**Kick-off memo: warehouse picking assist robot**

A fulfilment operator wants to stop its pickers pushing trolleys. It needs a driverless robot that drives to the shelf, shows the picker what to take and carries the totes to packing. The operator runs the fleet itself, and its own technicians repair it at its own cost.

What it has to do:
- Carry two totes, one above the other, 15 kg each. They are 400 x 300 mm at the rim, up to 370 x 270 mm at the foot and 220 mm high.
- Travel at 1 m/s or more, for 8 hours on a charge.
- Turn on the spot within a 650 mm circle, stand no taller than 1,500 mm, and weigh no more than 50 kg empty.
- Run on sealed concrete with 5 % ramps and joints up to 8 mm high. It crosses those at running speed, and its driven wheels keep to the floor.
- Work among people under ISO 3691-4, with detection and stopping to performance level d. It must hold on a ramp when power fails, yet one person must be able to push a dead machine aside.
- Carry the operator's 10-inch tablet (VESA 75, M4, USB-C), with a tilt set by hand.
- Fit the operator's charging docks: two sprung pins side by side, 25 mm apart, 110 mm above the floor, 29.4 V and 5 A.

A technician with hand tools should change the battery in half an hour with the machine standing, and a drive wheel in an hour.

We plan 200 a year. Works cost should stay under €9,000 each, and tooling for the whole machine under €40,000.

We have general machining, sheet metal, welding and assembly in house. Outside suppliers offer moulding, casting, forming, printing, extrusion, coating, forging and electronics.

# The design

**What 75 kg asks of the wheels**

1. **Loads.** I budget 45 kg empty, so 75 kg or 736 N loaded. A 5 % ramp takes 37 N and rolling drag 11 N (0.015 x 736). On 82.5 mm wheels that is 48 x 0.0825 / 2 = 2.0 N m each. I set the top speed at 1.2 m/s. Braking at 1.2 m/s² takes 0.6 m and 90 N; going down the ramp it is 127 N, or 5.2 N m a wheel.

**Turning inside 650 mm**

2. **Drive wheels at mid-length, steered by their speed difference.** The body is 498 mm long over its safety edge. With the drive axle at one end, 85 mm in, the other end sweeps 413 mm, a circle of at least 826 mm. With the axle in the middle and 145 mm corners, the circle is 546 mm. Four castors carry the ends.

**Grip that follows the payload**

3. **A rocker on each side.** On a rigid frame with six wheels, a dip leaves the drive wheels hanging. Separately sprung drive wheels follow the floor, but springs set for about 250 N, as the loaded stop wants, would also carry over half of the empty robot's 441 N and leave its castors light. So each milled aluminium rocker carries a drive wheel and a front castor, and shares the load between them. Its pivot is 60 mm above the floor and 92 mm ahead of the axle.
   - It swings 4.6° each way: 0.080 rad x 140 mm from wheel to trailing castor is 11 mm, less about 2 mm for the body's own tilt.
   - Four springs of 8.1 N/mm resist nodding with 2 x 8.1 x (92² + 70²) = 216 N m/rad.

4. **Direct-drive hub motors.** A gearmotor and brake would have to share the 112 mm between tyre and battery with the rocker. A hub motor sits inside the 165 mm wheel and has no gears to maintain. It gives 5 N m rated against 2.0 needed, and 12 peak against 5.2. Two 6003 bearings carry each wheel on a fixed 42CrMo4 axle. At an estimated 126 N a wheel, bending at the clamp is 126 x 48 / 297 mm³ = 20 MPa.

5. **Spring-applied brakes.** Two of 4 N m hold 2 x 4 / 0.0825 = 97 N against the ramp's 37 N. A latched button at the rear releases them from the battery.

**Weight low, service from the front**

6. **Three 4 mm plates on posts.** The base plate is steel, since the stands, castor seats and battery tray are welded to it and its mass lies low. The two above are aluminium: at about 0.19 m² each, steel would add 3.9 kg a plate and take the robot to 53 kg.

7. **Battery.** Eight hours at 67 W take 536 Wh; 25.9 V x 24 Ah gives 622 Wh, and the dock's 29.4 V suits it. The pack lies low between foam pads and slides out forward. The bracket that carries the charging contacts is also its front stop.

**Two totes between struts and mast**

8. **Load levels.** The lower tote sits at 340 mm in a 380 x 280 mm rebate, with 388 mm between the struts. It leaves 100 mm under the camera pod. The tray's top is at 720 mm, on an aluminium frame that two 16 x 40 mm bars and the mast carry.

9. **Formed covers.** Nine injection moulds at even €15,000 each cost €135,000, far over the tooling limit. Vacuum-formed ABS needs one-sided tools. It asks for open shapes with draft, so skirt, struts and mast are split into halves.

10. **Tablet.** A friction pivot, set to 2.4 N m, turns at about 20 N near the tablet's edge (2.4 / 0.12 m). That is less than the pull that I expect to rock the robot.

**People in the aisle**

11. **Scanner, safety edge and stop button on a safety relay.** The scanner looks through a slit 275 mm up. Its field at full speed is 1.2 m: 0.18 reaction, 0.6 braking, 0.1 scanner error and 0.3 spare. Backward the robot creeps at 0.1 m/s, where the edge is the only safety sensor.

**Leads that follow the rockers**

12. Motor leads leave through the hollow axles and hang in loops; ties keep brake leads off wheels and springs. The mast's leads rise beside its spine, and the buttons are fixed to the spine or its holder, so the mast covers carry no wires.

**Making, at 200 a year**
- Plates, brackets, stands: laser and press brake. Clinch nuts serve where a spanner can't reach.
- Rockers, clamps, tablet arm: milled. Axles, hubs: turned, with the axles' seats ground.
- Posts, struts, spine: sawn stock, drilled in jigs.
- Mast cap, stop holder, camera pod: printed in nylon powder, without tools.
- Bought: motor parts, brakes, castors, bearings, tyres, battery, driver, computer, scanner, safety relay, sensors.

**Assembly**
1. Weld the base, ream the rocker pivots in line and coat.
2. Pin in the rockers; add castors, posts and safety edge.
3. Fit the electronics bracket and springs; clamp the upper plate down and screw it.
4. Build the hub motors on the bench and clamp them in from below.
5. Slide in the battery; fit dock bracket and switch panel.
6. Add computer, scanner and leads, then deck, mast, covers, tray and tablet.

**Service**
- Battery: four skirt screws, four bracket screws, plugs and a strap.
- Drive wheel: raise the robot, take off the skirt, unplug the motor and its brake and open their cable ties, then take off the four-screw clamp and lower the motor.
- With the skirts, the strut covers and the rear mast cover off and the leads unplugged, eight screws free deck, tray and mast together.

**Check against the brief**
The model below still lacks three changes named here: the lower scanner, the brakes' hand release and the longer, ballasted stance. All three hold up its release.
- Payload, two totes of 15 kg: they fit, with 370 x 270 mm feet in the 380 x 280 mm rebate and the tray's 422 x 328 mm recess. It isn't shown that the rebate's ABS ledges bear 147 N without creep; a lasting load test must settle it, or the deck plate must prop them.
- Speed: met, 1.2 m/s. Run time: met by the energy sum with a new pack, with 14 % of the charge left. Aged to 80 %, it gives 497 Wh, or 7.4 hours: the pack must be larger or be replaced sooner.
- Turning circle: met, 546 mm; to be checked again with the longer front. Height: met, 1,353 mm at the tablet's worst tilt. Mass: 45 kg budgeted of the 50 allowed; to be weighed with ballast and longer plates.
- 8 mm joints: wheel contact met, at 9.5 mm of travel. Crossing at speed is to be tested. Fully loaded, the tyres grip about 150 N, so the robot won't climb such a joint from rest. After a stop against one it must back off; the run-up has to be worked out.
- Ramp: met, driving and holding. The loaded stop downhill takes 127 N of that estimated grip, which must be measured.
- ISO 3691-4 and level d: missed, as the scanner at 275 mm looks over the standard's lying test body, 200 mm thick; the rest is to be calculated to ISO 13849-1 and tested. The scanner sees shins, but not a foot or a person lying flat; those are left to the camera and the edge. Its plane must come down below 200 mm; battery, dock bracket, upper plate and front posts must make room, and the pack must still slide out forward. There is no separate drop sensor; the operator must say whether any route passes a drop, which would call for one.
- Pushing a dead machine: met with charge in the pack. With a flat pack it is missed until a charger is plugged in. The brakes need a mechanical hand release that also cuts the motors; its room beside the rockers has to be worked out.
- Tablet and dock: met, VESA 75 and contacts at 25 mm pitch, 110 mm up.
- Service times: to be tested. The battery comes out with the machine standing.
- Works cost: not costed; standard bought units and sheet parts serve it. Tooling: not costed; forming and printing serve it. Quotes must settle both before release.
- Weak spot: this is a tall, light machine on a short base. I estimate that a level pull of 26 N at the tablet unloads the rear castors when empty. A tote placed 60 mm forward nearly does so under the spring brakes. Both are to be tested. Front castors must move forward, where the turning circle leaves 52 mm (325 - 273), and rocker pivots by less; ballast must go low at the rear, within what the longer plates leave of the 5 kg in hand. How much of each is enough has to be worked out, with the grip that it costs the drive wheels: 5 kg more raises the loaded stop downhill from 127 to 135 N, which the tyres must still hold.

design.py (build123d, millimetres) builds the pieces and their assembly, and ends with product, the parts list, where each made piece names the folder of its shop programs. Its other words: bodies: what moves as one, the first standing still; joins: how the copies of a body hold; joints: a tree, each at 0 in the pose drawn; holds_by: the pair that keeps a setting, or hand, or load; stops: copies that meet at the end of a range; rolls: how it runs on the floor; springs: their two ends; cables: drawn only; order: each copy with the way it comes from, and how far; show: about six seconds of the product at work; along: threaded on before the wire is fixed; in_place: wound, tied or threaded where it sits; carries: the load of its use; yearly: how many are made in a year; spec: the ratings, loads, sizes and flows of such a product; drives: what moves each axis; tools: tool points with their payload; tolerances: datums, sizes and fits that matter, by piece. Part 1 of 4:

FILE: design.py
"""Warehouse picking assist robot: two braked hub motors on rockers, four castors, two load levels, a mast and a tablet.

The front, where the tablet faces, is -y; the robot's left is +x. The origin is on the floor between the drive wheels.
"""

import functools
import math

from build123d import *


UP = (Align.CENTER, Align.CENTER, Align.MIN)
DOWN = (Align.CENTER, Align.CENTER, Align.MAX)
SIDES = (1, -1)  # left, right
FLIP = Rot(180, 0, 0)
CLEAR = {3: 3.4, 4: 4.5, 5: 5.5, 6: 6.6}  # clearance holes, ISO 273
CLINCH_HOLE = {4: 5.4, 6: 8.7}
STANDOFF_HOLE = {3: 4.2, 4: 7.1}

# Main switch: a snap-in rocker switch at the rear
ROCKER_SWITCH_L = 32  # rim length, in front of the panel
ROCKER_SWITCH_W = 25  # rim width
ROCKER_SWITCH_RIM = 2.2  # rim thickness
ROCKER_SWITCH_CUT_L = 30.2  # cut-out length
ROCKER_SWITCH_CUT_W = 22.2  # cut-out width
ROCKER_SWITCH_PANEL_MIN = 0.8  # thinnest panel
ROCKER_SWITCH_PANEL_MAX = 3  # thickest panel
ROCKER_SWITCH_DEPTH = 17  # body depth behind the panel's front, without the tabs
ROCKER_SWITCH_TILT = 8  # tilt of the rocker to either side
ROCKER_SWITCH_TAB_W = 6.3  # width of the push-on tabs
ROCKER_SWITCH_TAB_L = 9  # length of the tabs
ROCKER_SWITCH_TABS = [[0, 0], [10, 0]]  # tabs' places, x and y

# Charging socket: GX16 with three pins, at the rear; the charger's plug bridges the third to minus, which locks the drive out
CIRCULAR_GX_RING = 3  # pins on the circle
CIRCULAR_GX_MID = 0  # pins in the middle, 0 or 1
CIRCULAR_GX_PC = 7.6  # pins' circle
CIRCULAR_GX_PIND = 2  # pin diameter
CIRCULAR_GX_THREAD = 16  # thread, pitch 1 mm
CIRCULAR_GX_FRONT = 11.5  # from the panel's back to the front end
CIRCULAR_GX_FLANGE = 19  # flange diameter
CIRCULAR_GX_FT = 2.5  # flange thickness
CIRCULAR_GX_REAR = 16  # diameter behind the flange
CIRCULAR_GX_BACK = 7.5  # from the panel's back to the insert's end
CIRCULAR_GX_CUP = 4.5  # length of the solder cups
CIRCULAR_GX_L = 23.5  # length overall
CIRCULAR_GX_INSIDE = 13.2  # bore for the plug
CIRCULAR_GX_NUT = 18  # nut across flats
CIRCULAR_GX_NUTT = 2  # nut thickness

# Skirt
BASE_W, BASE_L, BOW, CORNER_R = 470, 490, 650, 145
SKIRT_Z, LEDGE_Z, RIM_Z = 35, 340, 362
SHELL = 3  # wall of the large formed covers
SEAM = 1  # the gap between the halves of a cover
SKIRT_H = LEDGE_Z - SKIRT_Z - SEAM / 2
PANEL_PLAY, WINDOW_R, COVER_HOLE = 0.3, 3.5, 5.5  # panel parts, routed corners and M4 holes in the covers
SCAN_Z, SCAN_SLIT = 275, (342, 11)
SONAR_D, SONAR_PITCH = 18, 26
SONAR_DEEP, SONAR_BEAD = 16, 0.7  # the bead of each rubber collar snaps through the skirt
FRONT_SONAR_X, FRONT_SONAR_Z, SIDE_SONAR_Y, SIDE_SONAR_Z = 42, 222, 75, 214
SPEAKER_Z, SPEAKER_SLIT = 152, (72, 6)
DOCK_Z, DOCK_WINDOW = 110, (48, 42, 7)
PANEL, PANEL_WINDOW, SWITCH_X, RELEASE_X, SOCKET_X = (140, 44, 2), (112, 36, 8), -33, 4, 36  # main switch, brake release and GX16 charging socket, behind a window in the rear skirt
RELEASE_D, RELEASE_HEAD, RELEASE_DEEP = 19, 22, 37
SWITCH_CUT, SOCKET_D = (ROCKER_SWITCH_CUT_L + 0.2, ROCKER_SWITCH_CUT_W), CIRCULAR_GX_THREAD
SWITCH_DEEP, SOCKET_DEEP = ROCKER_SWITCH_DEPTH + ROCKER_SWITCH_TAB_L, CIRCULAR_GX_BACK + CIRCULAR_GX_CUP
SOCKET_PINS = [tuple(pin.position)[:2] for pin in PolarLocations(CIRCULAR_GX_PC / 2, CIRCULAR_GX_RING, 90 + 180 / CIRCULAR_GX_RING)]
VENT, VENT_X, VENT_ZS = (60, 6), 45, (70, 84, 98, 112)
STRIP_Z, STRIP_OUT, STRIP_LIP, STRIP_NOTCH = 22, 4, 5, (12, 16, 3)  # the safety edge stands proud of the skirt; its lead rises through a notch at the rear

# Deck cover
LEDGE_W, RIM_LEAN, RIM_R = 4, 2, 5
BASIN_Y, BASIN_STEP = -10, 10
BASIN_TOP, BASIN_FLOOR = (378, 398, 95), (250, 262, 80)  # width, length, corner
MAT_T, MAT_INSET = 3, 8
TOTE_SEAT, TOTE_SEAT_Z, ACCESS_D = (280, 380, 20), 340, 13  # a flat rebate for the foot of a 400 x 300 Euro tote; ways to the deck's screws

# Struts: height above the rim, front edge, rear edge, half thickness
STRUT_X, STRUT_R = 208, 8
STRUT_ROWS = [(-10, -90, 66, 14), (20, -72, 49, 13.1), (60, -60, 42, 12.4), (120, -50, 41, 12.2), (190, -44, 45, 12.2), (260, -43, 51, 12.2), (300, -45, 56, 12.2), (338, -52, 64, 12.2)]
SKIN, DRAFT, RUN_OUT = 2.5, 4, 8  # wall, draft and trimmed margin of the strut and mast covers
END_GAP, PAINT_T = 1.5, 0.08  # room at each end of a cover for sawing and heat; primer and paint under heads and collars
CORE, CORE_Y, CORE_PITCH = (16, 40), 0, 24
GRIP, STRUT_GRIP_ZS = (19, 50, 1.7), (510, 650)  # reclosable pads hold the strut covers and the mast's front cover

# Tray
TRAY_PLAN, TRAY_BOWS, TRAY_Y = (458, 364, 60), (900, 1800), 11
PAN_PLAN, PAN_BOWS, PAN_Y = (446, 276, 40), (900, 700), 4
PAN_Z, TRAY_SEAM_Z, TRAY_Z, TRAY_GAP = 690, 712, 720, 0.7
PAN_LIP, TRAY_RIM, TRAY_RECESS = 4, 14, 4  # the recess takes the foot of a 400 x 300 Euro tote
FRAME_T, FRAME_INSET, FRAME_SINK = 5, 22, 11.2
FRAME_WINDOW, FRAME_GRID, FRAME_GRID_Y = (104, 96, 11), (118, 112), 8
FRAME_TOP = TRAY_Z - TRAY_RECESS - SHELL
FRAME_Z = FRAME_TOP - FRAME_T
BOSS_D, BOSS_L, INSERT = 20, FRAME_TOP - PAN_Z - SHELL, (5, 8)  # the tray's bosses stand in the frame's four outer window corners
BOSS_PITCH = (2 * FRAME_GRID[0] + FRAME_WINDOW[0] - 2 * FRAME_WINDOW[2], FRAME_GRID[1] + FRAME_WINDOW[1] - 2 * FRAME_WINDOW[2])
TIE_W, TIE_L, TIE_PITCH, TIE_SCREW_Y = 70, 46, 50, 160
TIE_H = FRAME_Z - PAN_Z - SHELL
PAN_SLOT, PAN_SLOT_AT, PAN_SLOT_TURN = (32, 7), (210, -115), 63  # in the pan's sloping edge, ahead of each strut
CAMERA_Y, CAMERA_POD, CAMERA_TILT = -130, (62, 30), 30  # the pod's width and height; the camera looks down at the floor ahead
CAMERA_WALL, CAMERA_EAR, CAMERA_EAR_T = 2, (39, -114), 4
CAMERA, CAMERA_WINDOW, CAMERA_PITCH = (52, 18, 18), (46, 12), 36
CAMERA_LEAD_Y = -80
PAN_SCREWS = [(s * 185, y) for s in SIDES for y in (-65, 85)]
POD_SCREWS = [(s * CAMERA_EAR[0], CAMERA_EAR[1]) for s in SIDES]

# Mast: height above the rim, half width
MAST_Y, MAST_TOP, MAST_R, CAP_H, ARM_Z = 194, 1305, 8, 6, 1188
MAST_ROWS = [(-10, 150), (40, 133), (120, 119), (250, 107), (400, 101), (560, 98), (750, 95), (947, 94)]
MAST_FRONT, MAST_BACK, MAST_FLAT, MAST_FALL = 10, 26.7, 50, 0.15  # depth of each half; the back's flat and its fall
MAST_H = MAST_TOP - CAP_H - RIM_Z
MAST_SEAM_Y = MAST_Y + MAST_FRONT
SPINE, SPINE_WALL = (80, 30), 4  # the front wall bears a hand's weight on the tablet
MAST_GRIPS = [(s * 28, z) for s in SIDES for z in (420, 640, 950, 1265)]
SPINE_FRONT = MAST_Y + SKIN + GRIP[2]
SPINE_Y, SPINE_BACK = SPINE_FRONT + SPINE[1] / 2, SPINE_FRONT + SPINE[1]
FOOT, PLUG_H, PLUG_PLAY, FOOT_PITCH = (124, 38, 12), 42, 0.6, (104, 22)
PLUG, PLUG_R, FOOT_CORNER = tuple(size - 2 * SPINE_WALL - PLUG_PLAY for size in SPINE), 3, 6
PLUG_SCREWS, PLUG_THREAD = [(s * 29, h) for s in SIDES for h in (12, 28)], 15
BACK_SCREWS = [(s * 28, z) for s in SIDES for z in (420, 740, 1000)]
CAP_SCREWS, CAP_PLUG_H = [(s * 28, 1282) for s in SIDES], 26  # through the rear cover and the spine into the cap's plug
RESET_Z, RESET_D, RESET_HEAD, LAMP_Z, LAMP_D, LAMP_HEAD = 583, 19, 22, 1255, 16, 19  # both are nutted to the spine, so that the covers carry no wires
STOP_X, STOP_Y, STOP_Z, STOP_D = -96, 209.5, 1165, 16  # stop button on the mast's right edge beside the tablet, seen from front and rear
STOP_BLOCK, STOP_WALL, STOP_POCKET, STOP_LEG, STOP_PITCH = (10.5, 31, 40), 3, 27, (14, 5), 54  # its holder
NUT_ROOM, KEY_HOLE, LINER_HOLE, TIE_WINDOW, ARM_WINDOW = 32, 16, 14, 24, 46  # in the spine
LEAD_BORE, LINER_L, LINER_OUT = 13, 20, SPINE_WALL + 1  # the liners pass a slim USB-C plug, and keep its lead off the spine's edges
ANTENNA, ANTENNA_X, CAP_WALL = (36, 14, 1), 63, 2  # under the cap
LANE_X, LANE_Y, LANE_SLOT, RISER_X, LEAD_HOLE = 56, 211.5, (216, 20), 76, 18  # the mast's leads rise beside the spine
LEAD_ENTRIES = [(-1, RESET_Z), (1, 670), (1, ARM_Z), (1, LAMP_Z)]  # side and height at which a lead turns into the spine
SADDLE, SADDLE_WALL, SADDLE_ZS = (18, 24, 6), 1.2, (450, 800, 1000)

# Tablet
TABLET, SCREEN, TABLET_TILT, TILT_RANGE = (164, 254, 10), (140, 222), 30, (-15, 20)
ARM_W, ARM_H, ARM_NOSE = 28, 50, 20
PIVOT_Y, PIVOT_Z, PIVOT_D, PIVOT_L = 26, 1217, 8, 50
ARM_PITCH, ARM_BORE_L, ARM_CHANNEL, ARM_CHANNEL_Y, ARM_CHANNEL_Z = 32, 42, (100, 16), -78, 16
VESA, BRACKET_T, FOOT_R, TABLET_OFF, EAR_R = 75, 3, 8, 38, 20  # VESA 75, M4
FRICTION_T, PIN_D, PIN_L, PIN_R, PIN_PLAY = 1.5, 5, 40, 13.5, 0.4
DISC_T, DISC_CONE = 0.6, 0.24  # two nested DIN 2093 B 16 at each side, drawn down 0.21 to 575 N: the nut is set to 2.4 N m at the pivot
DISC_H = 2 * DISC_T + DISC_CONE
EAR_X = ARM_W / 2 + FRICTION_T
STACK_X, WASHER_T = EAR_X + BRACKET_T + DISC_H, 1.6
SLEEVE_D, SLEEVE_L = 16, 12  # the sleeve rides on the screw's shoulder and stands 1.9 beyond it, so that the nut loads the springs and never goes solid

# Chassis
PLATE_T, PLATE_Z, POST_L, SPACER_L, POST_D = 4, 30, 150, 115, 17  # posts and spacers are hexagon bar
PLATE_INSET, UPPER_INSET = 6, 4.5
PLATE_TOP = PLATE_Z + PLATE_T
UPPER_Z = PLATE_TOP + POST_L
UPPER_TOP = UPPER_Z + PLATE_T
DECK_Z = UPPER_TOP + SPACER_L
DECK_TOP = DECK_Z + PLATE_T
SPINE_Z = DECK_TOP + FOOT[2]
SPINE_L = MAST_TOP - CAP_H - 2 - SPINE_Z
CORE_L = FRAME_Z - DECK_TOP
TAP_DEEP = 16  # blind M5 and M6 threads


def quad(x, y):
    return [(sx * x, sy * y) for sx in SIDES for sy in SIDES]


POSTS = quad(195, 100)
GATE_X, GATE_YS, GATE_ZS = 62, (-214.5, 224), (70, 150)  # the dock bracket and the switch panel are screwed to these posts from outside
GATE_POSTS = [(s * GATE_X, y) for y in GATE_YS for s in SIDES]
PANEL_Y, PANEL_Z = GATE_YS[1] + POST_D / 2, GATE_ZS[1]
BASIN_SPACERS, STRUT_SPACERS, MAST_SPACERS = [(s * 100, -75) for s in SIDES], quad(STRUT_X, 42), [(s * 100, LANE_Y) for s in SIDES]
SPACERS = BASIN_SPACERS + STRUT_SPACERS + MAST_SPACERS  # with these eight screws out, deck, tray and mast lift off as one
RISERS = [(s * RISER_X, LANE_Y) for s in SIDES]
BASIN_SCREWS = [(x, BASIN_Y + y) for x, y in quad(70, 90)]
CORE_SCREWS = [(x, CORE_Y + y) for x, y in quad(STRUT_X, CORE_PITCH / 2)]
FOOT_SCREWS = [(x, SPINE_Y + y) for x, y in quad(FOOT_PITCH[0] / 2, FOOT_PITCH[1] / 2)]
TIE_SCREWS = [(s * TIE_PITCH / 2, TIE_SCREW_Y) for s in SIDES]
GROMMETS, GROMMET_D = [(0, 150), (0, -155)], 40
WHEEL_CUT, AXLE_CUT, AXLE_CUT_X = (60, 170, 8), (76, 92, 6), 126  # a hub motor with its brake and clamp drops out through these
CLIP_X, CLIP, CLIP_T, CLIP_PITCH, CLIP_FOOT, CLIP_RISE = 231.6, (21, 44, 70), 3, 24, 14.6, 58  # skirt brackets
CLIP_SCREWS = quad(CLIP_X - CLIP_FOOT, CLIP_PITCH / 2)

# Castors: the front pair under the rockers, the rear pair under seats on the base plate
CASTOR_X, FRONT_CASTOR_Y, REAR_CASTOR_Y = 112, -162, 156
FRONT_CASTORS, REAR_CASTORS = ([(s * CASTOR_X, y) for s in SIDES] for y in (FRONT_CASTOR_Y, REAR_CASTOR_Y))
CASTORS = FRONT_CASTORS + REAR_CASTORS
CASTOR_D, CASTOR_W, CASTOR_H, CASTOR_TRAIL, CASTOR_PLATE, CASTOR_PITCH, CASTOR_HOLE, CASTOR_SWING = 63, 22, 85, 22, 60, 48, 113, 4
SEAT_SPAN, SEAT_W, SEAT_T, TAB, TAB_PITCH, TAB_PLAY = 120, 66, 3, (12, 3.5), 46, 0.3

# Rockers: each shares its side's load between a drive wheel and a front castor, so that grip grows with the payload.
# The pivot lies low and far forward, so that braking lifts neither the rear castors nor the drive wheels; two springs hold the body level.
WHEEL_R, TRACK, TYRE_W = 82.5, 360, 50
ROCKER_Y, ROCKER_Z, ROCK = -92, 60, 4.6  # the pivot, and its swing each way: 10 mm between drive wheel and castors
ROCKER_T, ROCKER_R, ROCKER_TAIL, LUG_R = 25, 8, 32, 13  # thickness over the castor, corners, the tail's y, and metal round the pivot
ROCKER_PAD, ROCKER_WAIST, ROCKER_NECK = 62, 49.2, 40  # widths at castor, pivot and axle
ROCKER_TOP = CASTOR_H + ROCKER_T
ROCKERS = [(s * CASTOR_X, ROCKER_Y) for s in SIDES]
ROCKER_PIN, BUSH_D, BUSH_L, BUSH_FLANGE = 12, 14, 15, 1
CHEEK_Z, CHANNEL_PLAY, LEAD_IN = 79, 0.04, 0.5  # the channel's cheeks reach past the axle's middle, and hold it square to 0.15 degree
CLAMP, CLAMP_PITCH, CLAMP_R, CLAMP_GAP = (36, 52, 16), (18, 34), 4, 1  # the cap stops short of the rocker, so that it grips the axle
STAND_W, STAND_T, STAND_FRONT, STAND_BACK, STAND_WEB_Z, STAND_TAB = 60, 4, 17, 28, 86, 24  # about the pivot's plumb line
STAND_FLANGE, STAND_NUTS = (42, 58), [(s * 10.5, 47) for s in SIDES]
STAND_SCREWS = [(x + u, y + v) for x, y in ROCKERS for u, v in STAND_NUTS]
BUFFER_D, BUFFER_T, BUFFER_STUD, STOP_POST_D, STOP_POST_L = 20, 15, 10, 18, 46
SPRING_D, SPRING_WIRE, SPRING_COILS, SPRING_PRELOAD = 37, 3.5, 5, 12  # 8.1 N/mm, 98 N as fitted
SPRING_L, SPRING_YS = UPPER_Z - ROCKER_TOP, (0, FRONT_CASTOR_Y)  # over the axle and over the castor; the longer arm presses the drive wheel down
SPIGOT_D, STOP_COLLAR_H = SPRING_D - 2 * SPRING_WIRE - 1, 8  # a spigot of the rocker and the stop post's collar centre each spring
STOP_POSTS = [(s * CASTOR_X, y) for s in SIDES for y in SPRING_YS]
BUFFER_Z = UPPER_Z - STOP_POST_L - BUFFER_T

# Hub motor; z runs outward from the tyre's inner face
BEARING = (17, 35, 10)  # 6003, sealed, C3
BEARING_SHAFT, BEARING_SEAT = BEARING[0] - 0.01, BEARING[1] - 0.02  # g6 and N7: the turning outer rings are tight, the standing inner rings slide on
INNER_BEARING_Z, OUTER_BEARING_Z, SEAL_Z, SEAL_D = 4, 40, -10, 30
AXLE_END, AXLE_D, AXLE_FLATS, AXLE_BORE, AXLE_PORT_Z = -63, 16, 13, 9, 19
AXLE_PORT_D, POTTING_L = 8, 10
PHASE_D, PHASE_OFF, SIGNAL_D, SIGNAL_OFF = 2.2, 1.2, 2.5, -1.8  # the leads in the axle's bore
COLLAR_D, STATOR_SEAT_D, STATOR_SEAT_Z = 22, 20, 24
FLAT_Z, BRAKE_HEX = -14, 36  # the flats run from the axle's end to here; the brake's disc rides on a hexagon of the cover
BRAKE_D, BRAKE_Z, BRAKE_L, BRAKE_DISC, BRAKE_DISC_Z = 84, -22.9, 22, (72, 4), -7
KEY, KEY_Z, KEY_DEEP = (6, 6, 14), 32, 3.5  # DIN 6885
HUB_D, HUB_BORE, HUB_STEP_D, HUB_FLANGE_D, HUB_BOSS_D = 134, 118, 110, 140, 44
HUB_Z, HUB_FLANGE_Z, HUB_BACK, HUB_END, END_PLAY = 5, 42, 45, 54, 0.2
HUB_COVER_D = HUB_D - 0.5  # a worn tyre is pressed off over the cover
COVER_T, SPIGOT_H, SPIGOT_PLAY, HUB_PCD, HUB_SCREWS, HUB_THREAD = 4, 2, 0.06, 126, 6, 10
STATOR_D, STATOR_Z, STACK, STATOR_SLOTS, AIR_GAP, POLES = 105, 14, 20, 27, 0.5, 30
MAGNET_Z, MAGNET_L = 13, 22
READER_SCREWS = [(s * 10.5, -21.5) for s in SIDES]

# Battery, brackets and electronics
BATTERY, BATTERY_Y, HANDLE_Z = (86, 220, 132), -72, 86  # it slides out at the front, by its handle, once the dock bracket is off and its strap open
PAD_W, PAD_T, PAD_SQUEEZE, END_PAD_H, END_PAD_Z = 64, 12, 3.5, 32, 64  # the dock bracket clamps it between two foam pads, which take up 1.3 either way
FLOOR_PAD = (200, 3)  # under the battery
TUB_T, TUB_W, TUB_H, TUB_BACK_H, TUB_PLAY, TUB_FRONT = 2, 80, 20, 62, 4, -237
TUB_PINS, TUB_PIN_D = [(0, -210), (0, 0)], 6  # holes through tray and base plate, which are pinned for welding
STRAP, STRAP_Y, STRAP_SLOT, STRAP_SLOT_Z = (38, 1.5), -130, (42, 3), 11.5  # a strap through the tray's sides holds the battery down
BATTERY_Z, TUB_Y = PLATE_TOP + TUB_T + FLOOR_PAD[1], BATTERY_Y + BATTERY[1] / 2 + PAD_T - PAD_SQUEEZE + TUB_T
BATTERY_PORT = Vector(24, BATTERY_Y - BATTERY[1] / 2 - 6, BATTERY_Z + BATTERY[2] - 20)
RACK_Y, RACK, RACK_T, RACK_FOOT = 85, (164, 30, 142), 3, 18  # electronics bracket
RACK_SCREWS = [(x, RACK_Y + RACK_T - RACK_FOOT) for x in (-55, 0, 55)]
DRIVER, DRIVER_Z, DRIVER_PITCH = (130, 97, 31), 112, (144, 60)
POWER_BOARD, POWER_Z, POWER_HOLES = (150, 110), 120, [*quad(70, 50), (-12, -42), (-19, 14)]
CONTROL_BOARD, CONTROL_AT, CONTROL_HOLES = (100, 70), (105, 95), quad(45, 30)
POWER_PLUGS = {"battery": (-60, -20), "switch": (-12, 2.4), "motor": (64, -20), "dock": (-69, 11), "socket": (-34, 14), "safety": (2, 18), "release": (-18.5, 31),
               "left brake": (-62, 32), "right brake": (-48, 32), "charging": (-49.5, 47), "control": (-20, 44), "computer": (2, 44), "router": (25, 44), "logic": (62, 42)}
CONTROL_PLUGS = {"power": (-43, 11), "usb": (-43, -10), "driver": (-29, 29), "battery": (-16, 29), "charging": (0, 29), "lamp": (14, 29), "rear sonars": (30, 29), "front sonars": (27, -29)}
FUSE_AT = (-36, -20)
BOARD_T, BOARD_R, BOARD_HOLE, BOARD_STANDOFF = 1.6, 3, 3.2, 10
COMPUTER, COMPUTER_AT, COMPUTER_PITCH = (150, 110, 50), (0, -70), (164, 80)
ROUTER, ROUTER_AT, ROUTER_PITCH = (100, 70, 26), (-105, 95), (114, 40)
SAFETY, SAFETY_AT, SAFETY_PITCH = (66, 80, 44), (6, 62), (78, 60)
RESISTOR, RESISTOR_AT, RESISTOR_PITCH = (50, 28, 16), (0, 165), 64
LUG_T = 2  # mounting flanges of the bought units
LIDAR_Y, LIDAR, LIDAR_EYE, LIDAR_PITCH = -185, (80, 80, 86), 62, (56, 30)  # a safety laser scanner; the slit gives it a fan of 165 degrees
LIDAR_BASE_H, LIDAR_PORT_Z = 42, 16
HAT_T, HAT_SPAN, HAT_FOOT, HAT_W = 2, 76, 22, 44  # lidar bracket
HAT_H = SCAN_Z - LIDAR_EYE - UPPER_TOP
HAT_SCREWS = [(x, LIDAR_Y + y) for x, y in quad(HAT_SPAN / 2 + HAT_T + 13, 11)]
DOCK_W, DOCK_ZS, DOCK_PITCH, DOCK_CUT = 80, (42, 56, 170), 60, (42, 26, 4)  # dock bracket: heights of its foot, its wings and its top
DOCK_Y = GATE_YS[0] - POST_D / 2 - RACK_T
DOCK_FOOT = BATTERY_Y - BATTERY[1] / 2 - PAD_T + PAD_SQUEEZE - DOCK_Y  # its lip is the battery's front stop
DOCK_SCREWS = [(s * GATE_X, z) for s in SIDES for z in GATE_ZS]
HOLDER, HOLDER_FLANGE, CONTACT, CONTACT_PITCH, CONTACT_SINK = (46, 40, 18), (72, 4), (10, 30, 2), 25, 1.5
HOLDER_R, CONTACT_POCKET = 6, (CONTACT[1] + 0.4, CONTACT[0] + 0.4)
NUT_H, TERMINAL_T, TERMINAL_L, TERMINAL_OFF = 3.2, 0.8, 10, 7  # each terminal lies between two nuts

# Cable ties, each through two holes of a plate
ZIP, ZIP_HEAD, ZIP_LOOP, ZIP_HOLE, ZIP_PITCH = (3.6, 1.2), (6.4, 6.2, 4.6), (10, 4), 5, 13.4
MOTOR_ZIP_X, DOCK_ZIP_X, BATTERY_ZIP_X, BRAKE_ZIP_X, BRAKE_ZIP_Y = 62, 70, 54, 138, 45
BASE_ZIPS = [(s * MOTOR_ZIP_X, -5) for s in SIDES]
BRAKE_ZIPS = {"left": [(BRAKE_ZIP_X, BRAKE_ZIP_Y)], "right": [(-BRAKE_ZIP_X, BRAKE_ZIP_Y), (-70, 150)]}  # they keep each brake's lead off its wheel and spring
HUNG_ZIPS = [(DOCK_ZIP_X, -145), (DOCK_ZIP_X, 10), (BATTERY_ZIP_X, -133), (BATTERY_ZIP_X, -3), *BRAKE_ZIPS["left"], *BRAKE_ZIPS["right"]]  # under the upper plate
UPPER_ZIPS = [(150, 10), (135, 166)]


def around(centre, pitch):
    return [(centre[0] + x, centre[1] + y) for x, y in quad(pitch[0] / 2, pitch[1] / 2)]


def corners(pitch):
    return around((0, 0), pitch)


def zip_holes(spots):
    return [(x + s * ZIP_PITCH / 2, y) for x, y in spots for s in SIDES]


TRAY_BOSSES = around((0, FRAME_GRID_Y), BOSS_PITCH)
RESISTOR_SCREWS = [(RESISTOR_AT[0] + s * RESISTOR_PITCH / 2, RESISTOR_AT[1]) for s in SIDES]
UNIT_SCREWS = around(COMPUTER_AT, COMPUTER_PITCH) + around(ROUTER_AT, ROUTER_PITCH) + around(SAFETY_AT, SAFETY_PITCH)
BASE_TAPS = CLIP_SCREWS + RESISTOR_SCREWS
UPPER_TAPS = CLIP_SCREWS + HAT_SCREWS + UNIT_SCREWS


# ---------------------------------------------------------------- outlines


def bowed(width, length, corner, bows=(BOW, BOW), inset=0.0, y=0.0):
    """A rectangle with bowed sides and ends and round corners, moved in by inset."""
    with BuildSketch() as outline:
        for angle, half, bow in ((0, width / 2, bows[0]), (180, width / 2, bows[0]), (90, length / 2, bows[1]), (270, length / 2, bows[1])):
            with Locations(Pos(0, y) * Rot(0, 0, angle + 180) * Pos(bow - half, 0)):
                Circle(bow - inset, mode=Mode.INTERSECT if angle else Mode.ADD)
        fillet(outline.vertices(), corner - inset)
    return outline.sketch


def plan(inset=0.0):
    return bowed(BASE_W, BASE_L, CORNER_R, inset=inset)


def tray_plan(inset=0.0):
    return bowed(*TRAY_PLAN, TRAY_BOWS, inset, TRAY_Y)


def level(z, outline):
    return Plane.XY.offset(z) * outline


def edges_at(part, z):
    return part.edges().filter_by(Plane.XY).filter_by_position(Axis.Z, z - 0.01, z + 0.01)


def skirt_arcs():
    """Radius in the middle of the wall, and angle, of the three arcs from the skirt's front to its seam."""
    side, end = BOW - BASE_W / 2, BOW - BASE_L / 2
    corner = 2 * math.asin(math.hypot(side, end) / 2 / (BOW - CORNER_R))
    return [(BOW - SHELL / 2, math.atan2(end, side) - corner / 2), (CORNER_R - SHELL / 2, corner), (BOW - SHELL / 2, math.atan2(side, end) - corner / 2)]


QUARTER = sum(radius * angle for radius, angle in skirt_arcs())


def on_skirt(side, along, z):
    """The plane that touches the skirt, so far round from the middle of its front (side -1) or rear (1)."""
    spot, left = Pos(0, 0, z) * Rot(0, 0, 90 * side) * Pos((BASE_L - SHELL) / 2, 0), abs(along)
    for radius, angle in skirt_arcs():
        turn = min(angle, left / radius)
        spot, left = spot * Pos(-radius, 0) * Rot(0, 0, math.degrees(math.copysign(turn, along))) * Pos(radius, 0), max(0, left - turn * radius)
    return Plane(spot * Pos(SHELL / 2, 0) * Location(Plane.YZ))


def facing_front(y, z=0.0, x=0.0):
    return Plane((x, y, z), (1, 0, 0), (0, -1, 0))


def facing_back(y, z=0.0, x=0.0):
    return Plane((x, y, z), (-1, 0, 0), (0, 1, 0))


SONARS = [(s * along, z) for along, z in ((FRONT_SONAR_X, FRONT_SONAR_Z), (QUARTER - SIDE_SONAR_Y, SIDE_SONAR_Z)) for s in SIDES]
REAR_SONARS = SONARS[:2]
SONAR_PLANES = [on_skirt(side, along, z) for side, sonars in ((-1, SONARS), (1, REAR_SONARS)) for along, z in sonars]


def turned(points):
    """A half section for revolving, from (radius, z) corners."""
    with BuildSketch(Plane.XZ) as section:
        Polygon(*points, align=None)
    return section.sketch


def folded(plane, points, thickness):
    """The section of sheet bent at right angles along its middle line, with an inside radius of one thickness."""
    points = [Vector(point) for point in points]
    lefts = [Vector(a.Y - b.Y, b.X - a.X).normalized() * thickness / 2 for a, b in zip(points, points[1:])]
    shifts = [lefts[0], *(before + after for before, after in zip(lefts, lefts[1:])), lefts[-1]]
    with BuildSketch() as section:
        Polygon(*(point - shift for point, shift in zip(points, shifts)), *(point + shift for point, shift in zip(points[::-1], shifts[::-1])), align=None)
        for corner, before, after in zip(points[1:], lefts, lefts[1:]):
            inward = (before + after) * math.copysign(1, before.cross(after).Z)
            fillet(section.vertices().sort_by_distance(corner + inward)[0], thickness)
            fillet(section.vertices().sort_by_distance(corner - inward)[0], 2 * thickness)
    return plane * section.sketch


# ---------------------------------------------------------------- formed covers


def skirt_holes(side):
    """The face and the diameter of each drilled hole."""
    screws = [(s * (QUARTER - CLIP_PITCH / 2), z + CLIP_RISE, COVER_HOLE) for s in SIDES for z in (PLATE_TOP, UPPER_TOP)]
    sonars = [(along + s * SONAR_PITCH / 2, z, SONAR_D) for along, z in (SONARS if side < 0 else REAR_SONARS) for s in SIDES]
    return [(on_skirt(side, along, z - SKIRT_Z), d) for along, z, d in screws + sonars]


def skirt_windows(side):
    """The routed openings, as seen from the front or the rear."""
    with BuildSketch(Plane.XZ) as windows:
        if side < 0:
            for z, slit in ((SCAN_Z, SCAN_SLIT), (SPEAKER_Z, SPEAKER_SLIT)):
                with Locations((0, z - SKIRT_Z)):
                    SlotOverall(*slit)
        else:
            with Locations([(s * VENT_X, z - SKIRT_Z) for s in SIDES for z in VENT_ZS]):
                SlotOverall(*VENT)
        with Locations((0, (DOCK_Z if side < 0 else PANEL_Z) - SKIRT_Z)):
            RectangleRounded(*(DOCK_WINDOW if side < 0 else PANEL_WINDOW))
    return windows.sketch


def skirt_half(side):
    with BuildPart() as half:
        extrude(plan(), SKIRT_H)
        extrude(plan(SHELL), SKIRT_H, mode=Mode.SUBTRACT)
        split(bisect_by=Plane((0, side * SEAM / 2, 0), z_dir=(0, side, 0)))
        extrude(skirt_windows(side), BASE_L, dir=(0, side, 0), mode=Mode.SUBTRACT)
        for face, d in skirt_holes(side):
            with Locations(face):
                Cylinder(d / 2, 4 * SHELL, mode=Mode.SUBTRACT)
    return half.part


def make_front_skirt():
    return skirt_half(-1)


def make_rear_skirt():
    return skirt_half(1)


def tote_seat(wall):
    """The room for a tote's foot, which cuts two flat ledges with a lip into the basin's ends."""
    width, length, corner = TOTE_SEAT
    with BuildPart() as room:
        with BuildSketch(Plane.XY.offset(TOTE_SEAT_Z - LEDGE_Z - wall)):
            with Locations((0, BASIN_Y)):
                RectangleRounded(width + 2 * wall, length + 2 * wall, corner + wall)
        extrude(amount=40, taper=-2 * DRAFT)
        fillet(edges_at(room, TOTE_SEAT_Z - LEDGE_Z - wall), 3 + wall)
    return room.part


@functools.cache
def deck_body(wall):
    """All that lies under the deck cover's top face, or under a face that is wall deeper."""
    ledge, rim, floor = SHELL - wall, RIM_Z - LEDGE_Z - wall, DECK_TOP + SHELL - LEDGE_Z - wall
    step = RIM_Z - LEDGE_Z - BASIN_STEP - 0.6 * wall
    with BuildPart() as body:
        with Locations((0, 0, ledge)):
            Box(BASE_W + 60, BASE_L + 60, ledge - floor + 5 + wall, align=DOWN)
        loft([level(ledge, plan(LEDGE_W + wall)), level(rim, plan(LEDGE_W + RIM_LEAN + wall))], ruled=True)
        basin = [(floor, BASIN_FLOOR, -0.3 * wall), (step, BASIN_TOP, 3 - 0.85 * wall), (rim, BASIN_TOP, -0.75 * wall)]
        loft([level(z, bowed(*size, inset=inset, y=BASIN_Y)) for z, size, inset in basin], ruled=True, mode=Mode.SUBTRACT)
        fillet(edges_at(body, rim), RIM_R - wall)
        fillet(edges_at(body, step), 10 + wall)
        fillet(edges_at(body, floor), 20 + wall)
        add(tote_seat(wall), mode=Mode.SUBTRACT)
        fillet(body.edges(Select.NEW), SHELL + 0.5 - wall)
    return body.part


def core_ways():
    """Ways for the strut cores."""
    with BuildSketch() as ways:
        with Locations([(s * STRUT_X, CORE_Y) for s in SIDES]):
            RectangleRounded(CORE[0] + 3, CORE[1] + 8, WINDOW_R)
    return ways.sketch


def deck_openings():
    """For the strut cores, the spine, and the leads and screws beside it."""
    return [*core_ways().faces(), Pos(0, SPINE_Y) * RectangleRounded(SPINE[0] + 8, SPINE[1] + 2, WINDOW_R), Pos(0, LANE_Y) * SlotOverall(*LANE_SLOT)]


def make_deck_cover():
    openings = deck_openings()
    with BuildPart() as cover:
        add(deck_body(0))
        add(deck_body(SHELL), mode=Mode.SUBTRACT)
        extrude(plan(), 100, both=True, mode=Mode.INTERSECT)
        for opening in openings:
            extrude(opening, 100, both=True, mode=Mode.SUBTRACT)
        for spots, d in ((BASIN_SCREWS, COVER_HOLE), (BASIN_SPACERS + STRUT_SPACERS, ACCESS_D)):
            with Locations(spots):
                Hole(d / 2)
    return cover.part


def make_deck_mat():
    with BuildPart() as mat:
        extrude(bowed(*BASIN_FLOOR, inset=MAT_INSET, y=BASIN_Y), MAT_T)
        for spots, d in ((BASIN_SCREWS, 9), (BASIN_SPACERS, ACCESS_D)):
            with Locations(spots):
                Hole(d / 2)
    return mat.part


def cover_section(x0, x1, depth, radius, flat=None):
    """Across a strut or mast cover: a channel that stands on its seam at y = 0 and runs on below it."""
    lean = math.tan(math.radians(DRAFT))
    if flat:
        shoulder = depth - (x1 - flat) * MAST_FALL
        crown = [(x1 - lean * shoulder, shoulder), (flat, depth), (-flat, depth), (x0 + lean * shoulder, shoulder)]
    else:
        crown = [(x1 - lean * depth, depth), (x0 + lean * depth, depth)]
    with BuildSketch() as section:
        Polygon((x0 - lean * RUN_OUT, -RUN_OUT), (x1 + lean * RUN_OUT, -RUN_OUT), *crown, align=None)
        fillet(section.vertices().group_by(Axis.Y)[1], radius)
        if flat:
            fillet(section.vertices().group_by(Axis.Y)[-1], 120)
    return section.sketch


def cover_body(rows, radius, wall, flat=None):
    """A smooth solid through rows of (z, x0, x1, depth), or the room wall inside it."""
    sections = []
    for k, (z, x0, x1, depth) in enumerate(rows):
        below, above = rows[max(k - 1, 0)], rows[min(k + 1, len(rows) - 1)]
        across = [wall * math.hypot(1, (above[i] - below[i]) / (above[0] - below[0])) for i in (1, 2)]
        sections.append(level(z, cover_section(x0 + across[0], x1 - across[1], depth - wall, radius - wall, flat)))
    with BuildPart() as body:
        loft(sections)
    return body.part


@functools.cache
def strut_body(hand, wall):
    return cover_body([(z, *sorted((-hand * y0, -hand * y1)), depth) for z, y0, y1, depth in STRUT_ROWS], STRUT_R, wall)


@functools.cache
def mast_body(side, wall):
    depth, flat = (MAST_BACK, MAST_FLAT) if side > 0 else (MAST_FRONT, None)
    return cover_body([(z, -half, half, depth) for z, half in MAST_ROWS], MAST_R, wall, flat)


def cover_shell(body, hand, height):
    with BuildPart() as shell:
        with Locations((0, SEAM / 2, END_GAP)):
            Box(400, 100, height - 2 * END_GAP, align=(Align.CENTER, Align.MIN, Align.MIN))
        add(body(hand, 0), mode=Mode.INTERSECT)
        add(body(hand, SKIN), mode=Mode.SUBTRACT)
    return shell.part


def make_left_strut_cover():
    return cover_shell(strut_body, 1, PAN_Z - RIM_Z)


def make_right_strut_cover():
    return cover_shell(strut_body, -1, PAN_Z - RIM_Z)


def mast_windows():
    """For the tray's tie and the tablet's arm."""
    with BuildSketch(Plane.XZ) as windows:
        with Locations((0, FRAME_Z - TIE_H / 2 - RIM_Z)):
            RectangleRounded(TIE_W + 3, TIE_H + 3, WINDOW_R)
        with Locations((0, ARM_Z - RIM_Z)):
            RectangleRounded(ARM_W + 3, ARM_H + 3, WINDOW_R)
    return windows.sketch


def mast_holes(side):
    """x, height above the rim and diameter."""
    holes = [(0, LAMP_Z, LAMP_HEAD + 2), *((x, z, COVER_HOLE) for x, z in BACK_SCREWS + CAP_SCREWS)] if side > 0 else [(0, RESET_Z, RESET_HEAD + 2)]
    return [(x, z - RIM_Z, d) for x, z, d in holes]


def stop_notch(side):
    """In a cover's edge, for the stop button's holder."""
    with BuildSketch(Plane.XZ) as notch:
        with Locations((side * (STOP_X + STOP_BLOCK[0] + SEAM - 15), STOP_Z - RIM_Z)):
            RectangleRounded(30, STOP_BLOCK[2] + 2 * END_GAP, WINDOW_R)
    return notch.sketch


def mast_cover(side):
    with BuildPart() as cover:
        add(cover_shell(mast_body, side, MAST_H))
        extrude(stop_notch(side), MAST_BACK, dir=(0, 1, 0), mode=Mode.SUBTRACT)
        for x, z, d in mast_holes(side):
            with Locations(Plane.XZ * Pos(x, z)):
                Hole(d / 2)
    return cover.part


def make_front_mast_cover():
    with BuildPart() as cover:
        add(mast_cover(-1))
        extrude(mast_windows(), MAST_BACK, dir=(0, 1, 0), mode=Mode.SUBTRACT)
    return cover.part


def make_rear_mast_cover():
    return mast_cover(1)


def make_mast_cap():
    half, middle = MAST_ROWS[-1][1], SPINE_Y - MAST_SEAM_Y + PLUG_PLAY / 2
    with BuildPart() as cap:
        with BuildSketch():
            add(split(cover_section(-half, half, MAST_FRONT, MAST_R), Plane.ZX, mode=Mode.PRIVATE), rotation=180)
            add(split(cover_section(-half, half, MAST_BACK, MAST_R, MAST_FLAT), Plane.ZX, mode=Mode.PRIVATE))
        extrude(amount=CAP_H)
        fillet(edges_at(cap, CAP_H), 4)
        with BuildSketch():  # a plug in the spine, against its back wall
            with Locations((0, middle)):
                RectangleRounded(*PLUG, PLUG_R)
        extrude(amount=-CAP_PLUG_H)
        chamfer(edges_at(cap, -CAP_PLUG_H), 0.8)
        with BuildSketch(Plane.XY.offset(CAP_H - CAP_WALL)):  # cored out, with a pocket for each antenna
            with Locations([(s * ANTENNA_X, STOP_Y - MAST_SEAM_Y) for s in SIDES]):
                RectangleRounded(ANTENNA[0] + 8, ANTENNA[1] + 6, 4)
            with Locations((0, middle)):
                RectangleRounded(44, PLUG[1] - 2 * CAP_WALL, 2)
        extrude(amount=-CAP_H - CAP_PLUG_H, mode=Mode.SUBTRACT)
        with Locations([facing_back(middle + PLUG[1] / 2, z - MAST_TOP + CAP_H, x) for x, z in CAP_SCREWS]):
            Hole(INSERT[0] / 2, INSERT[1] + 2)
    return cap.part


def make_stop_holder():
    """From the spine's side, on the button's axis: a block that fills the covers' notch, on two legs."""
    (deep, width, height), (leg_w, leg_t), reach = STOP_BLOCK, STOP_LEG, -STOP_X - SPINE[0] / 2
    with BuildPart() as holder:
        with Locations((-reach, 0)):
            Box(deep, width, height, align=(Align.MIN, Align.CENTER, Align.CENTER))
        fillet(holder.edges().filter_by(Axis.Z).group_by(Axis.X)[0], 4)
        with BuildSketch(Plane.XZ):
            inner, outer, toe = height / 2 - 1 - leg_t, height / 2 - 1, STOP_PITCH / 2 + 6
            Polygon((deep - reach, inner), (0, inner), (0, toe), (-leg_t, toe), (-leg_t, outer), (deep - reach, outer), align=None)
            mirror(about=Plane.XZ)
        extrude(amount=leg_w / 2, both=True)
        with Locations(Plane.YZ.offset(deep - reach)):
            Hole(STOP_POCKET / 2, deep - STOP_WALL)
            Hole((STOP_D + PANEL_PLAY) / 2, deep)
        with Locations(Plane.YZ):
            with GridLocations(0, STOP_PITCH, 1, 2):
                Hole(CLEAR[4] / 2, leg_t)
    return holder.part


@functools.cache
def tray_body(wall):
    rim, floor = TRAY_Z - TRAY_SEAM_Z - wall, TRAY_Z - TRAY_SEAM_Z - TRAY_RECESS - wall
    with BuildPart() as body:
        loft([level(-RUN_OUT, tray_plan(wall - 0.6)), level(rim, tray_plan(wall + 0.6))], ruled=True)
        loft([level(floor, tray_plan(TRAY_RIM + TRAY_RECESS - 0.4 * wall)), level(rim, tray_plan(TRAY_RIM - 0.4 * wall))], ruled=True, mode=Mode.SUBTRACT)
        fillet(edges_at(body, rim), RIM_R - wall)
        fillet(edges_at(body, floor), 2 + wall)
    return body.part


def make_tray():
    with BuildPart() as tray:
        Box(600, 600, 50, align=UP)
        add(tray_body(0), mode=Mode.INTERSECT)
        add(tray_body(SHELL), mode=Mode.SUBTRACT)
    return tray.part


@functools.cache
def pan_body(wall):
    top, (width, length, corner) = TRAY_SEAM_Z - PAN_Z, PAN_PLAN
    with BuildPart() as body:
        floor = bowed(width - 7, length - 2, corner, PAN_BOWS, y=PAN_Y)
        loft([level(RIM_R, floor), level(top - PAN_LIP + 2, tray_plan(RIM_R + 0.2)), level(top + RUN_OUT + 2, tray_plan(RIM_R - 0.6))], ruled=True)
        offset(amount=RIM_R - wall, kind=Kind.ARC)
        split(bisect_by=Plane.XY.offset(top + RUN_OUT), keep=Keep.BOTTOM)
    return body.part


def pan_openings():
    """Ways for the strut cores, the tie and the camera's lead, and the slots in the sloping edge."""
    with BuildSketch() as openings:
        add(core_ways())
        with Locations((0, SPINE_FRONT - TIE_L / 2 + 2)):
            RectangleRounded(TIE_W + 4, TIE_L + 8, WINDOW_R)
        with Locations((0, CAMERA_LEAD_Y)):
            SlotOverall(28, 12, rotation=90)
        for s in SIDES:
            with Locations((s * PAN_SLOT_AT[0], PAN_SLOT_AT[1])):
                SlotOverall(*PAN_SLOT, rotation=s * PAN_SLOT_TURN)
    return openings.sketch


def make_tray_pan():
    with BuildPart() as pan:
        add(pan_body(0))
        add(pan_body(SHELL), mode=Mode.SUBTRACT)
        split(bisect_by=Plane.XY.offset(TRAY_SEAM_Z - PAN_Z - TRAY_GAP), keep=Keep.BOTTOM)
        extrude(pan_openings(), 50, both=True, mode=Mode.SUBTRACT)
        with Locations(PAN_SCREWS + POD_SCREWS + TRAY_BOSSES):
            Hole(COVER_HOLE / 2)
    return pan.part


def camera_seat():
    """The pod's lowest edge, in its own frame; y runs back along the floor, and z up the window's wall."""
    h = CAMERA_POD[1]
    return Pos(0, h * math.tan(math.radians(CAMERA_TILT)), -h) * Rot(CAMERA_TILT, 0, 0)


def make_camera_pod():
    (w, h), t, seat = CAMERA_POD, CAMERA_WALL, camera_seat()
    with BuildPart() as pod:
        with Locations(seat):
            Box(w, 3 * h, 2 * h, align=(Align.CENTER, Align.MIN, Align.MIN))
        fillet(pod.edges(), 2.5)
        with Locations(seat * Pos(0, t, t)):
            Box(w - 2 * t, 3 * h, 2 * h, align=(Align.CENTER, Align.MIN, Align.MIN), mode=Mode.SUBTRACT)
        split(bisect_by=Plane.XY, keep=Keep.BOTTOM)
        with BuildSketch():
            with Locations((0, CAMERA_EAR[1] - CAMERA_Y)):
                SlotCenterToCenter(2 * CAMERA_EAR[0], 12)
                Rectangle(w - t, 12, mode=Mode.SUBTRACT)
                with GridLocations(2 * CAMERA_EAR[0], 0, 2, 1):
                    Circle(CLEAR[4] / 2, mode=Mode.SUBTRACT)
        extrude(amount=-CAMERA_EAR_T)
        with BuildSketch(Plane(seat * facing_front(0, t + CAMERA[2] / 2).location)):
            SlotOverall(*CAMERA_WINDOW)
        extrude(amount=-t, mode=Mode.SUBTRACT)
        with Locations([seat * Pos(s * CAMERA_PITCH / 2, t + CAMERA[1] / 2, t) for s in SIDES]):
            Hole(CLEAR[3] / 2, t)
    return pod.part


# ---------------------------------------------------------------- plates and brackets


def make_base_plate():
    with BuildPart() as plate:
        with BuildSketch():
            add(plan(PLATE_INSET))
            for pitch, cut in ((TRACK, WHEEL_CUT), (2 * AXLE_CUT_X, AXLE_CUT)):
                with GridLocations(pitch, 0, 2, 1):
                    RectangleRounded(*cut, mode=Mode.SUBTRACT)
            with Locations(FRONT_CASTORS):
                SlotCenterToCenter(CASTOR_SWING, CASTOR_HOLE, rotation=90, mode=Mode.SUBTRACT)
            with Locations(REAR_CASTORS):
                Circle(CASTOR_HOLE / 2, mode=Mode.SUBTRACT)
                with GridLocations(SEAT_SPAN + SEAT_T, TAB_PITCH, 2, 2):
                    Rectangle(SEAT_T + TAB_PLAY, TAB[0] + TAB_PLAY, mode=Mode.SUBTRACT)
            with Locations(ROCKERS):
                with GridLocations(STAND_W - STAND_T, 0, 2, 1):
                    Rectangle(STAND_T + TAB_PLAY, STAND_TAB + TAB_PLAY, mode=Mode.SUBTRACT)
            with Locations((0, BASE_L / 2 - PLATE_INSET)):
                RectangleRounded(*STRIP_NOTCH, mode=Mode.SUBTRACT)
            for spots, d in ((POSTS + GATE_POSTS, CLEAR[6]), (RACK_SCREWS, CLEAR[4]), (BASE_TAPS, 4), (TUB_PINS, TUB_PIN_D), (zip_holes(BASE_ZIPS), ZIP_HOLE)):
                with Locations(spots):
                    Circle(d / 2, mode=Mode.SUBTRACT)
        extrude(amount=PLATE_T)
    return plate.part

def make_upper_plate():
    with BuildPart() as plate:
        with BuildSketch():
            add(plan(UPPER_INSET))
            for spots, d in ((POSTS + GATE_POSTS + STAND_SCREWS + STOP_POSTS + SPACERS, CLEAR[6]), (GROMMETS, GROMMET_D), (UPPER_TAPS, 4), (zip_holes(HUNG_ZIPS + UPPER_ZIPS), ZIP_HOLE),
                             ([(CONTROL_AT[0] + x, CONTROL_AT[1] + y) for x, y in CONTROL_HOLES], STANDOFF_HOLE[3])):
                with Locations(spots):
                    Circle(d / 2, mode=Mode.SUBTRACT)
        extrude(amount=PLATE_T)
    return plate.part


def make_deck_plate():
    with BuildPart() as plate:
        with BuildSketch():
            add(plan(UPPER_INSET))
            for spots, d in ((SPACERS + CORE_SCREWS + FOOT_SCREWS, CLEAR[6]), (BASIN_SCREWS, 4), (RISERS, LEAD_HOLE)):
                with Locations(spots):
                    Circle(d / 2, mode=Mode.SUBTRACT)
        extrude(amount=PLATE_T)
    return plate.part


def make_tray_frame():
    with BuildPart() as frame:
        with BuildSketch():
            add(tray_plan(FRAME_INSET))
            with Locations((0, CORE_Y)):
                RectangleRounded(2 * STRUT_X + 24, CORE[1] + 10, 6)
            with Locations((0, FRAME_GRID_Y)):
                with GridLocations(*FRAME_GRID, 3, 2):
                    RectangleRounded(*FRAME_WINDOW, mode=Mode.SUBTRACT)
            with Locations(PAN_SCREWS + POD_SCREWS):
                Circle(STANDOFF_HOLE[4] / 2, mode=Mode.SUBTRACT)
        extrude(amount=FRAME_T)
        with Locations([(x, y, FRAME_T) for x, y in CORE_SCREWS + TIE_SCREWS]):
            CounterSinkHole(CLEAR[5] / 2, FRAME_SINK / 2, counter_sink_angle=90)
    return frame.part


def make_castor_seat():
    x, h = (SEAT_SPAN + SEAT_T) / 2, CASTOR_H - PLATE_TOP + SEAT_T / 2
    with BuildPart() as seat:
        extrude(folded(Plane.XZ, [(-x, 0), (-x, h), (x, h), (x, 0)], SEAT_T), SEAT_W / 2, both=True)
        with GridLocations(2 * x, TAB_PITCH, 2, 2):
            Box(SEAT_T, *TAB, align=DOWN)
        with GridLocations(CASTOR_PITCH, CASTOR_PITCH, 2, 2):
            Hole(CLINCH_HOLE[6] / 2)
    return seat.part


def make_rocker_stand():
    """A fork between base plate and upper plate: two legs, a web over the rocker, and a flange at the top."""
    t, x, web, top = STAND_T, (STAND_W - STAND_T) / 2, STAND_BACK - STAND_T / 2, POST_L - 3 * STAND_T
    with BuildPart() as stand:
        extrude(folded(Plane.XY.offset(STAND_WEB_Z), [(-x, -STAND_FRONT), (-x, web), (x, web), (x, -STAND_FRONT)], t), top - STAND_WEB_Z, dir=(0, 0, 1))
        extrude(folded(Plane.YZ, [(web, top), (web, POST_L - t / 2), (STAND_FLANGE[1], POST_L - t / 2)], t), STAND_FLANGE[0] / 2, both=True)
        with GridLocations(2 * x, 0, 2, 1):
            with Locations((0, -STAND_FRONT)):
                Box(t, STAND_FRONT + STAND_BACK - 2 * t - 1, STAND_WEB_Z, align=(Align.CENTER, Align.MIN, Align.MIN))
            Box(t, STAND_TAB, TAB[1], align=DOWN)
        with Locations(Plane.YZ * Pos(0, ROCKER_Z - PLATE_TOP)):
            Cylinder(ROCKER_PIN / 2, STAND_W, mode=Mode.SUBTRACT)
        with Locations(STAND_NUTS):
            Hole(CLINCH_HOLE[6] / 2)
    return stand.part


def make_battery_tray():
    """A channel from the base plate's front edge to a back wall, whose outer face is y = 0."""
    t, x = TUB_T, (BATTERY[0] + TUB_PLAY + TUB_T) / 2
    with BuildPart() as tray:
        extrude(folded(facing_front(-4 * t), [(-x, TUB_H), (-x, t / 2), (x, t / 2), (x, TUB_H)], t), TUB_Y - TUB_FRONT - 4 * t, dir=(0, -1, 0))
        fillet(tray.edges().filter_by(Axis.X).group_by(Axis.Z)[-1], 4)
        add(angle_bracket(TUB_W, TUB_W / 2, TUB_BACK_H, t))
        with BuildSketch(Plane.YZ):
            with Locations((STRAP_Y - TUB_Y, STRAP_SLOT_Z)):
                SlotOverall(*STRAP_SLOT)
        extrude(amount=TUB_W, both=True, mode=Mode.SUBTRACT)
        with Locations([(x, y - TUB_Y) for x, y in TUB_PINS]):
            Hole(TUB_PIN_D / 2)
    return tray.part


def soft_pad(length, thickness):
    with BuildPart() as pad:
        with BuildSketch():
            RectangleRounded(PAD_W, length, 6)
        extrude(amount=thickness)
    return pad.part


def make_battery_pad():
    return soft_pad(*FLOOR_PAD)


def make_battery_end_pad():
    return soft_pad(END_PAD_H, PAD_T)


def angle_bracket(width, foot, height, t):
    """An upright whose outer face is y = 0, on a foot toward -y."""
    with BuildPart() as bracket:
        extrude(folded(Plane.YZ, [(-foot, t / 2), (-t / 2, t / 2), (-t / 2, height)], t), width / 2, both=True)
        fillet(bracket.edges().filter_by(Axis.Y).group_by(Axis.Z)[-1] + bracket.edges().filter_by(Axis.Z).group_by(Axis.Y)[0], 4)
    return bracket.part


def make_electronics_bracket():
    with BuildPart() as bracket:
        add(angle_bracket(*RACK, RACK_T))
        with Locations([(x, -RACK_FOOT) for x, y in RACK_SCREWS]):
            Hole(CLINCH_HOLE[4] / 2)
        for z, spots, d in ((DRIVER_Z, corners(DRIVER_PITCH), CLINCH_HOLE[4]), (POWER_Z, POWER_HOLES, STANDOFF_HOLE[3])):
            with Locations([facing_back(0, z - PLATE_TOP).location * Pos(spot) for spot in spots]):
                Hole(d / 2)
    return bracket.part


def make_dock_bracket():
    """A gate across the battery's way out; its origin lies on the floor under its outer face."""
    t, (foot, wings, top) = RACK_T, DOCK_ZS
    with BuildPart() as bracket:
        extrude(folded(Plane.YZ, [(t / 2 - DOCK_FOOT, END_PAD_Z + END_PAD_H / 2), (t / 2 - DOCK_FOOT, foot + t / 2), (-t / 2, foot + t / 2), (-t / 2, wings)], t), DOCK_W / 2, both=True)
        fillet(bracket.edges().filter_by(Axis.Y).group_by(Axis.Z)[-1], 4)
        with BuildSketch(Plane.XZ):
            with Locations((0, (wings + top) / 2)):
                RectangleRounded(PANEL[0], top - wings, 4)
            with Locations((0, DOCK_Z)):
                RectangleRounded(*DOCK_CUT, mode=Mode.SUBTRACT)
            for spots, d in ((DOCK_SCREWS, CLEAR[4]), ([(s * DOCK_PITCH / 2, z) for s in SIDES for z in (DOCK_Z, SPEAKER_Z)], CLINCH_HOLE[4])):
                with Locations(spots):
                    Circle(d / 2, mode=Mode.SUBTRACT)
        extrude(amount=t)
    return bracket.part


def make_switch_panel():
    with BuildPart() as panel:
        with BuildSketch():
            RectangleRounded(*PANEL[:2], 4)
            with GridLocations(2 * GATE_X, 0, 2, 1):
                Circle(CLEAR[4] / 2, mode=Mode.SUBTRACT)
            with Locations((SWITCH_X, 0)):
                Rectangle(*SWITCH_CUT, mode=Mode.SUBTRACT)
            for x, d in ((RELEASE_X, RELEASE_D), (SOCKET_X, SOCKET_D)):
                with Locations((x, 0)):
                    Circle((d + PANEL_PLAY) / 2, mode=Mode.SUBTRACT)
        extrude(amount=PANEL[2])
    return panel.part


def make_skirt_bracket():
    with BuildPart() as bracket:
        add(angle_bracket(CLIP[1], CLIP[0], CLIP[2], CLIP_T))
        with Locations([(s * CLIP_PITCH / 2, -CLIP_FOOT) for s in SIDES]):
            Hole(CLEAR[4] / 2)
        with Locations([facing_back(0, CLIP_RISE, s * CLIP_PITCH / 2) for s in SIDES]):
            Hole(CLINCH_HOLE[4] / 2)
    return bracket.part


def make_lidar_bracket():
    x, t, foot = (HAT_SPAN + HAT_T) / 2, HAT_T, HAT_SPAN / 2 + HAT_T + HAT_FOOT
    with BuildPart() as bracket:
        extrude(folded(Plane.XZ, [(-foot, t / 2), (-x, t / 2), (-x, HAT_H - t / 2), (x, HAT_H - t / 2), (x, t / 2), (foot, t / 2)], t), HAT_W / 2, both=True)
        with Locations([(x, y - LIDAR_Y) for x, y in HAT_SCREWS] + corners(LIDAR_PITCH)):
            Hole(CLEAR[4] / 2)
    return bracket.part


def make_tablet_bracket():
    """One of a pair, about the pivot: an ear beside the arm, and a foot on two of the tablet's VESA 75 holes."""
    t, root = BRACKET_T, EAR_X + 2 * BRACKET_T + 2
    swing = (TILT_RANGE[1] - TILT_RANGE[0]) / 2 - math.degrees(PIN_PLAY / 2 / PIN_R)
    with BuildPart() as bracket:
        extrude(folded(Plane.XZ, [(EAR_X + t / 2, 0), (EAR_X + t / 2, TABLET_OFF - t / 2), (root, TABLET_OFF - t / 2)], t), EAR_R, both=True)
        with BuildSketch(Plane.XY.offset(TABLET_OFF)) as foot:
            Polygon((root, -EAR_R), (VESA / 2 - FOOT_R, -VESA / 2 - FOOT_R), (VESA / 2 + FOOT_R, -VESA / 2 - FOOT_R),
                    (VESA / 2 + FOOT_R, VESA / 2 + FOOT_R), (VESA / 2 - FOOT_R, VESA / 2 + FOOT_R), (root, EAR_R), align=None)
            fillet(foot.vertices().filter_by(lambda corner: corner.X > root + 1), 6)
            with Locations([(VESA / 2, s * VESA / 2) for s in SIDES]):
                Circle(CLEAR[4] / 2, mode=Mode.SUBTRACT)
        extrude(amount=-t)
        with BuildSketch(Plane.YZ.offset(EAR_X)):
            Circle(EAR_R)
        extrude(amount=t)
        with BuildSketch(Plane.YZ.offset(EAR_X)):
            Circle(PIVOT_D / 2 + 0.1)
            SlotArc(Edge.make_circle(PIN_R, Plane.XY, 270 - swing, 270 + swing), PIN_D + PIN_PLAY)
        extrude(amount=t, mode=Mode.SUBTRACT)
    return bracket.part


def make_charging_contact():
    with BuildPart() as contact:
        with BuildSketch():
            SlotOverall(CONTACT[1], CONTACT[0], rotation=90)
            Circle(2, mode=Mode.SUBTRACT)
        extrude(amount=CONTACT[2])
    return contact.part


def board(size, holes):
    with BuildPart() as bare:
        with BuildSketch():
            RectangleRounded(*size, BOARD_R)
            with Locations(holes):
                Circle(BOARD_HOLE / 2, mode=Mode.SUBTRACT)
        extrude(amount=BOARD_T)
    return bare.part


def make_power_board():
    with BuildPart() as bare:
        add(board(POWER_BOARD, POWER_HOLES))
        with Locations(FUSE_AT):  # for the fuse holder's peg
            Hole(1.2)
    return bare.part


def make_control_board():
    return board(CONTROL_BOARD, CONTROL_HOLES)


# ---------------------------------------------------------------- turned pieces


def pillar(length):
    with BuildPart() as bar:
        with BuildSketch():
            RegularPolygon(POST_D / 2, 6, major_radius=False)
        extrude(amount=length)
        with Locations(FLIP, Pos(0, 0, length)):
            Hole(3, TAP_DEEP)
    return bar.part


def make_post():
    return pillar(POST_L)


def make_gate_post():
    with BuildPart() as post:
        add(pillar(POST_L))
        with Locations([facing_front(0, z - PLATE_TOP) for z in GATE_ZS]):
            Cylinder(2, POST_D, mode=Mode.SUBTRACT)
    return post.part


def make_spacer():
    return pillar(SPACER_L)


def stop_post_outline():
    """From the buffer's end: a shank, and a collar with a lead-in for the spring."""
    shank, collar, step = STOP_POST_D / 2, SPIGOT_D / 2, STOP_POST_L - STOP_COLLAR_H
    return [(shank, 0), (shank, step), (collar - 1, step), (collar, step + 1), (collar, STOP_POST_L)]


def make_stop_post():
    with BuildPart() as post:
        revolve(turned([(0, 0), *stop_post_outline(), (0, STOP_POST_L)]), Axis.Z)
        with Locations(FLIP, Pos(0, 0, STOP_POST_L)):
            Hole(3, TAP_DEEP)
    return post.part


def make_rocker_spring():
    return ring(SPRING_D, SPRING_D - 2 * SPRING_WIRE, SPRING_L)
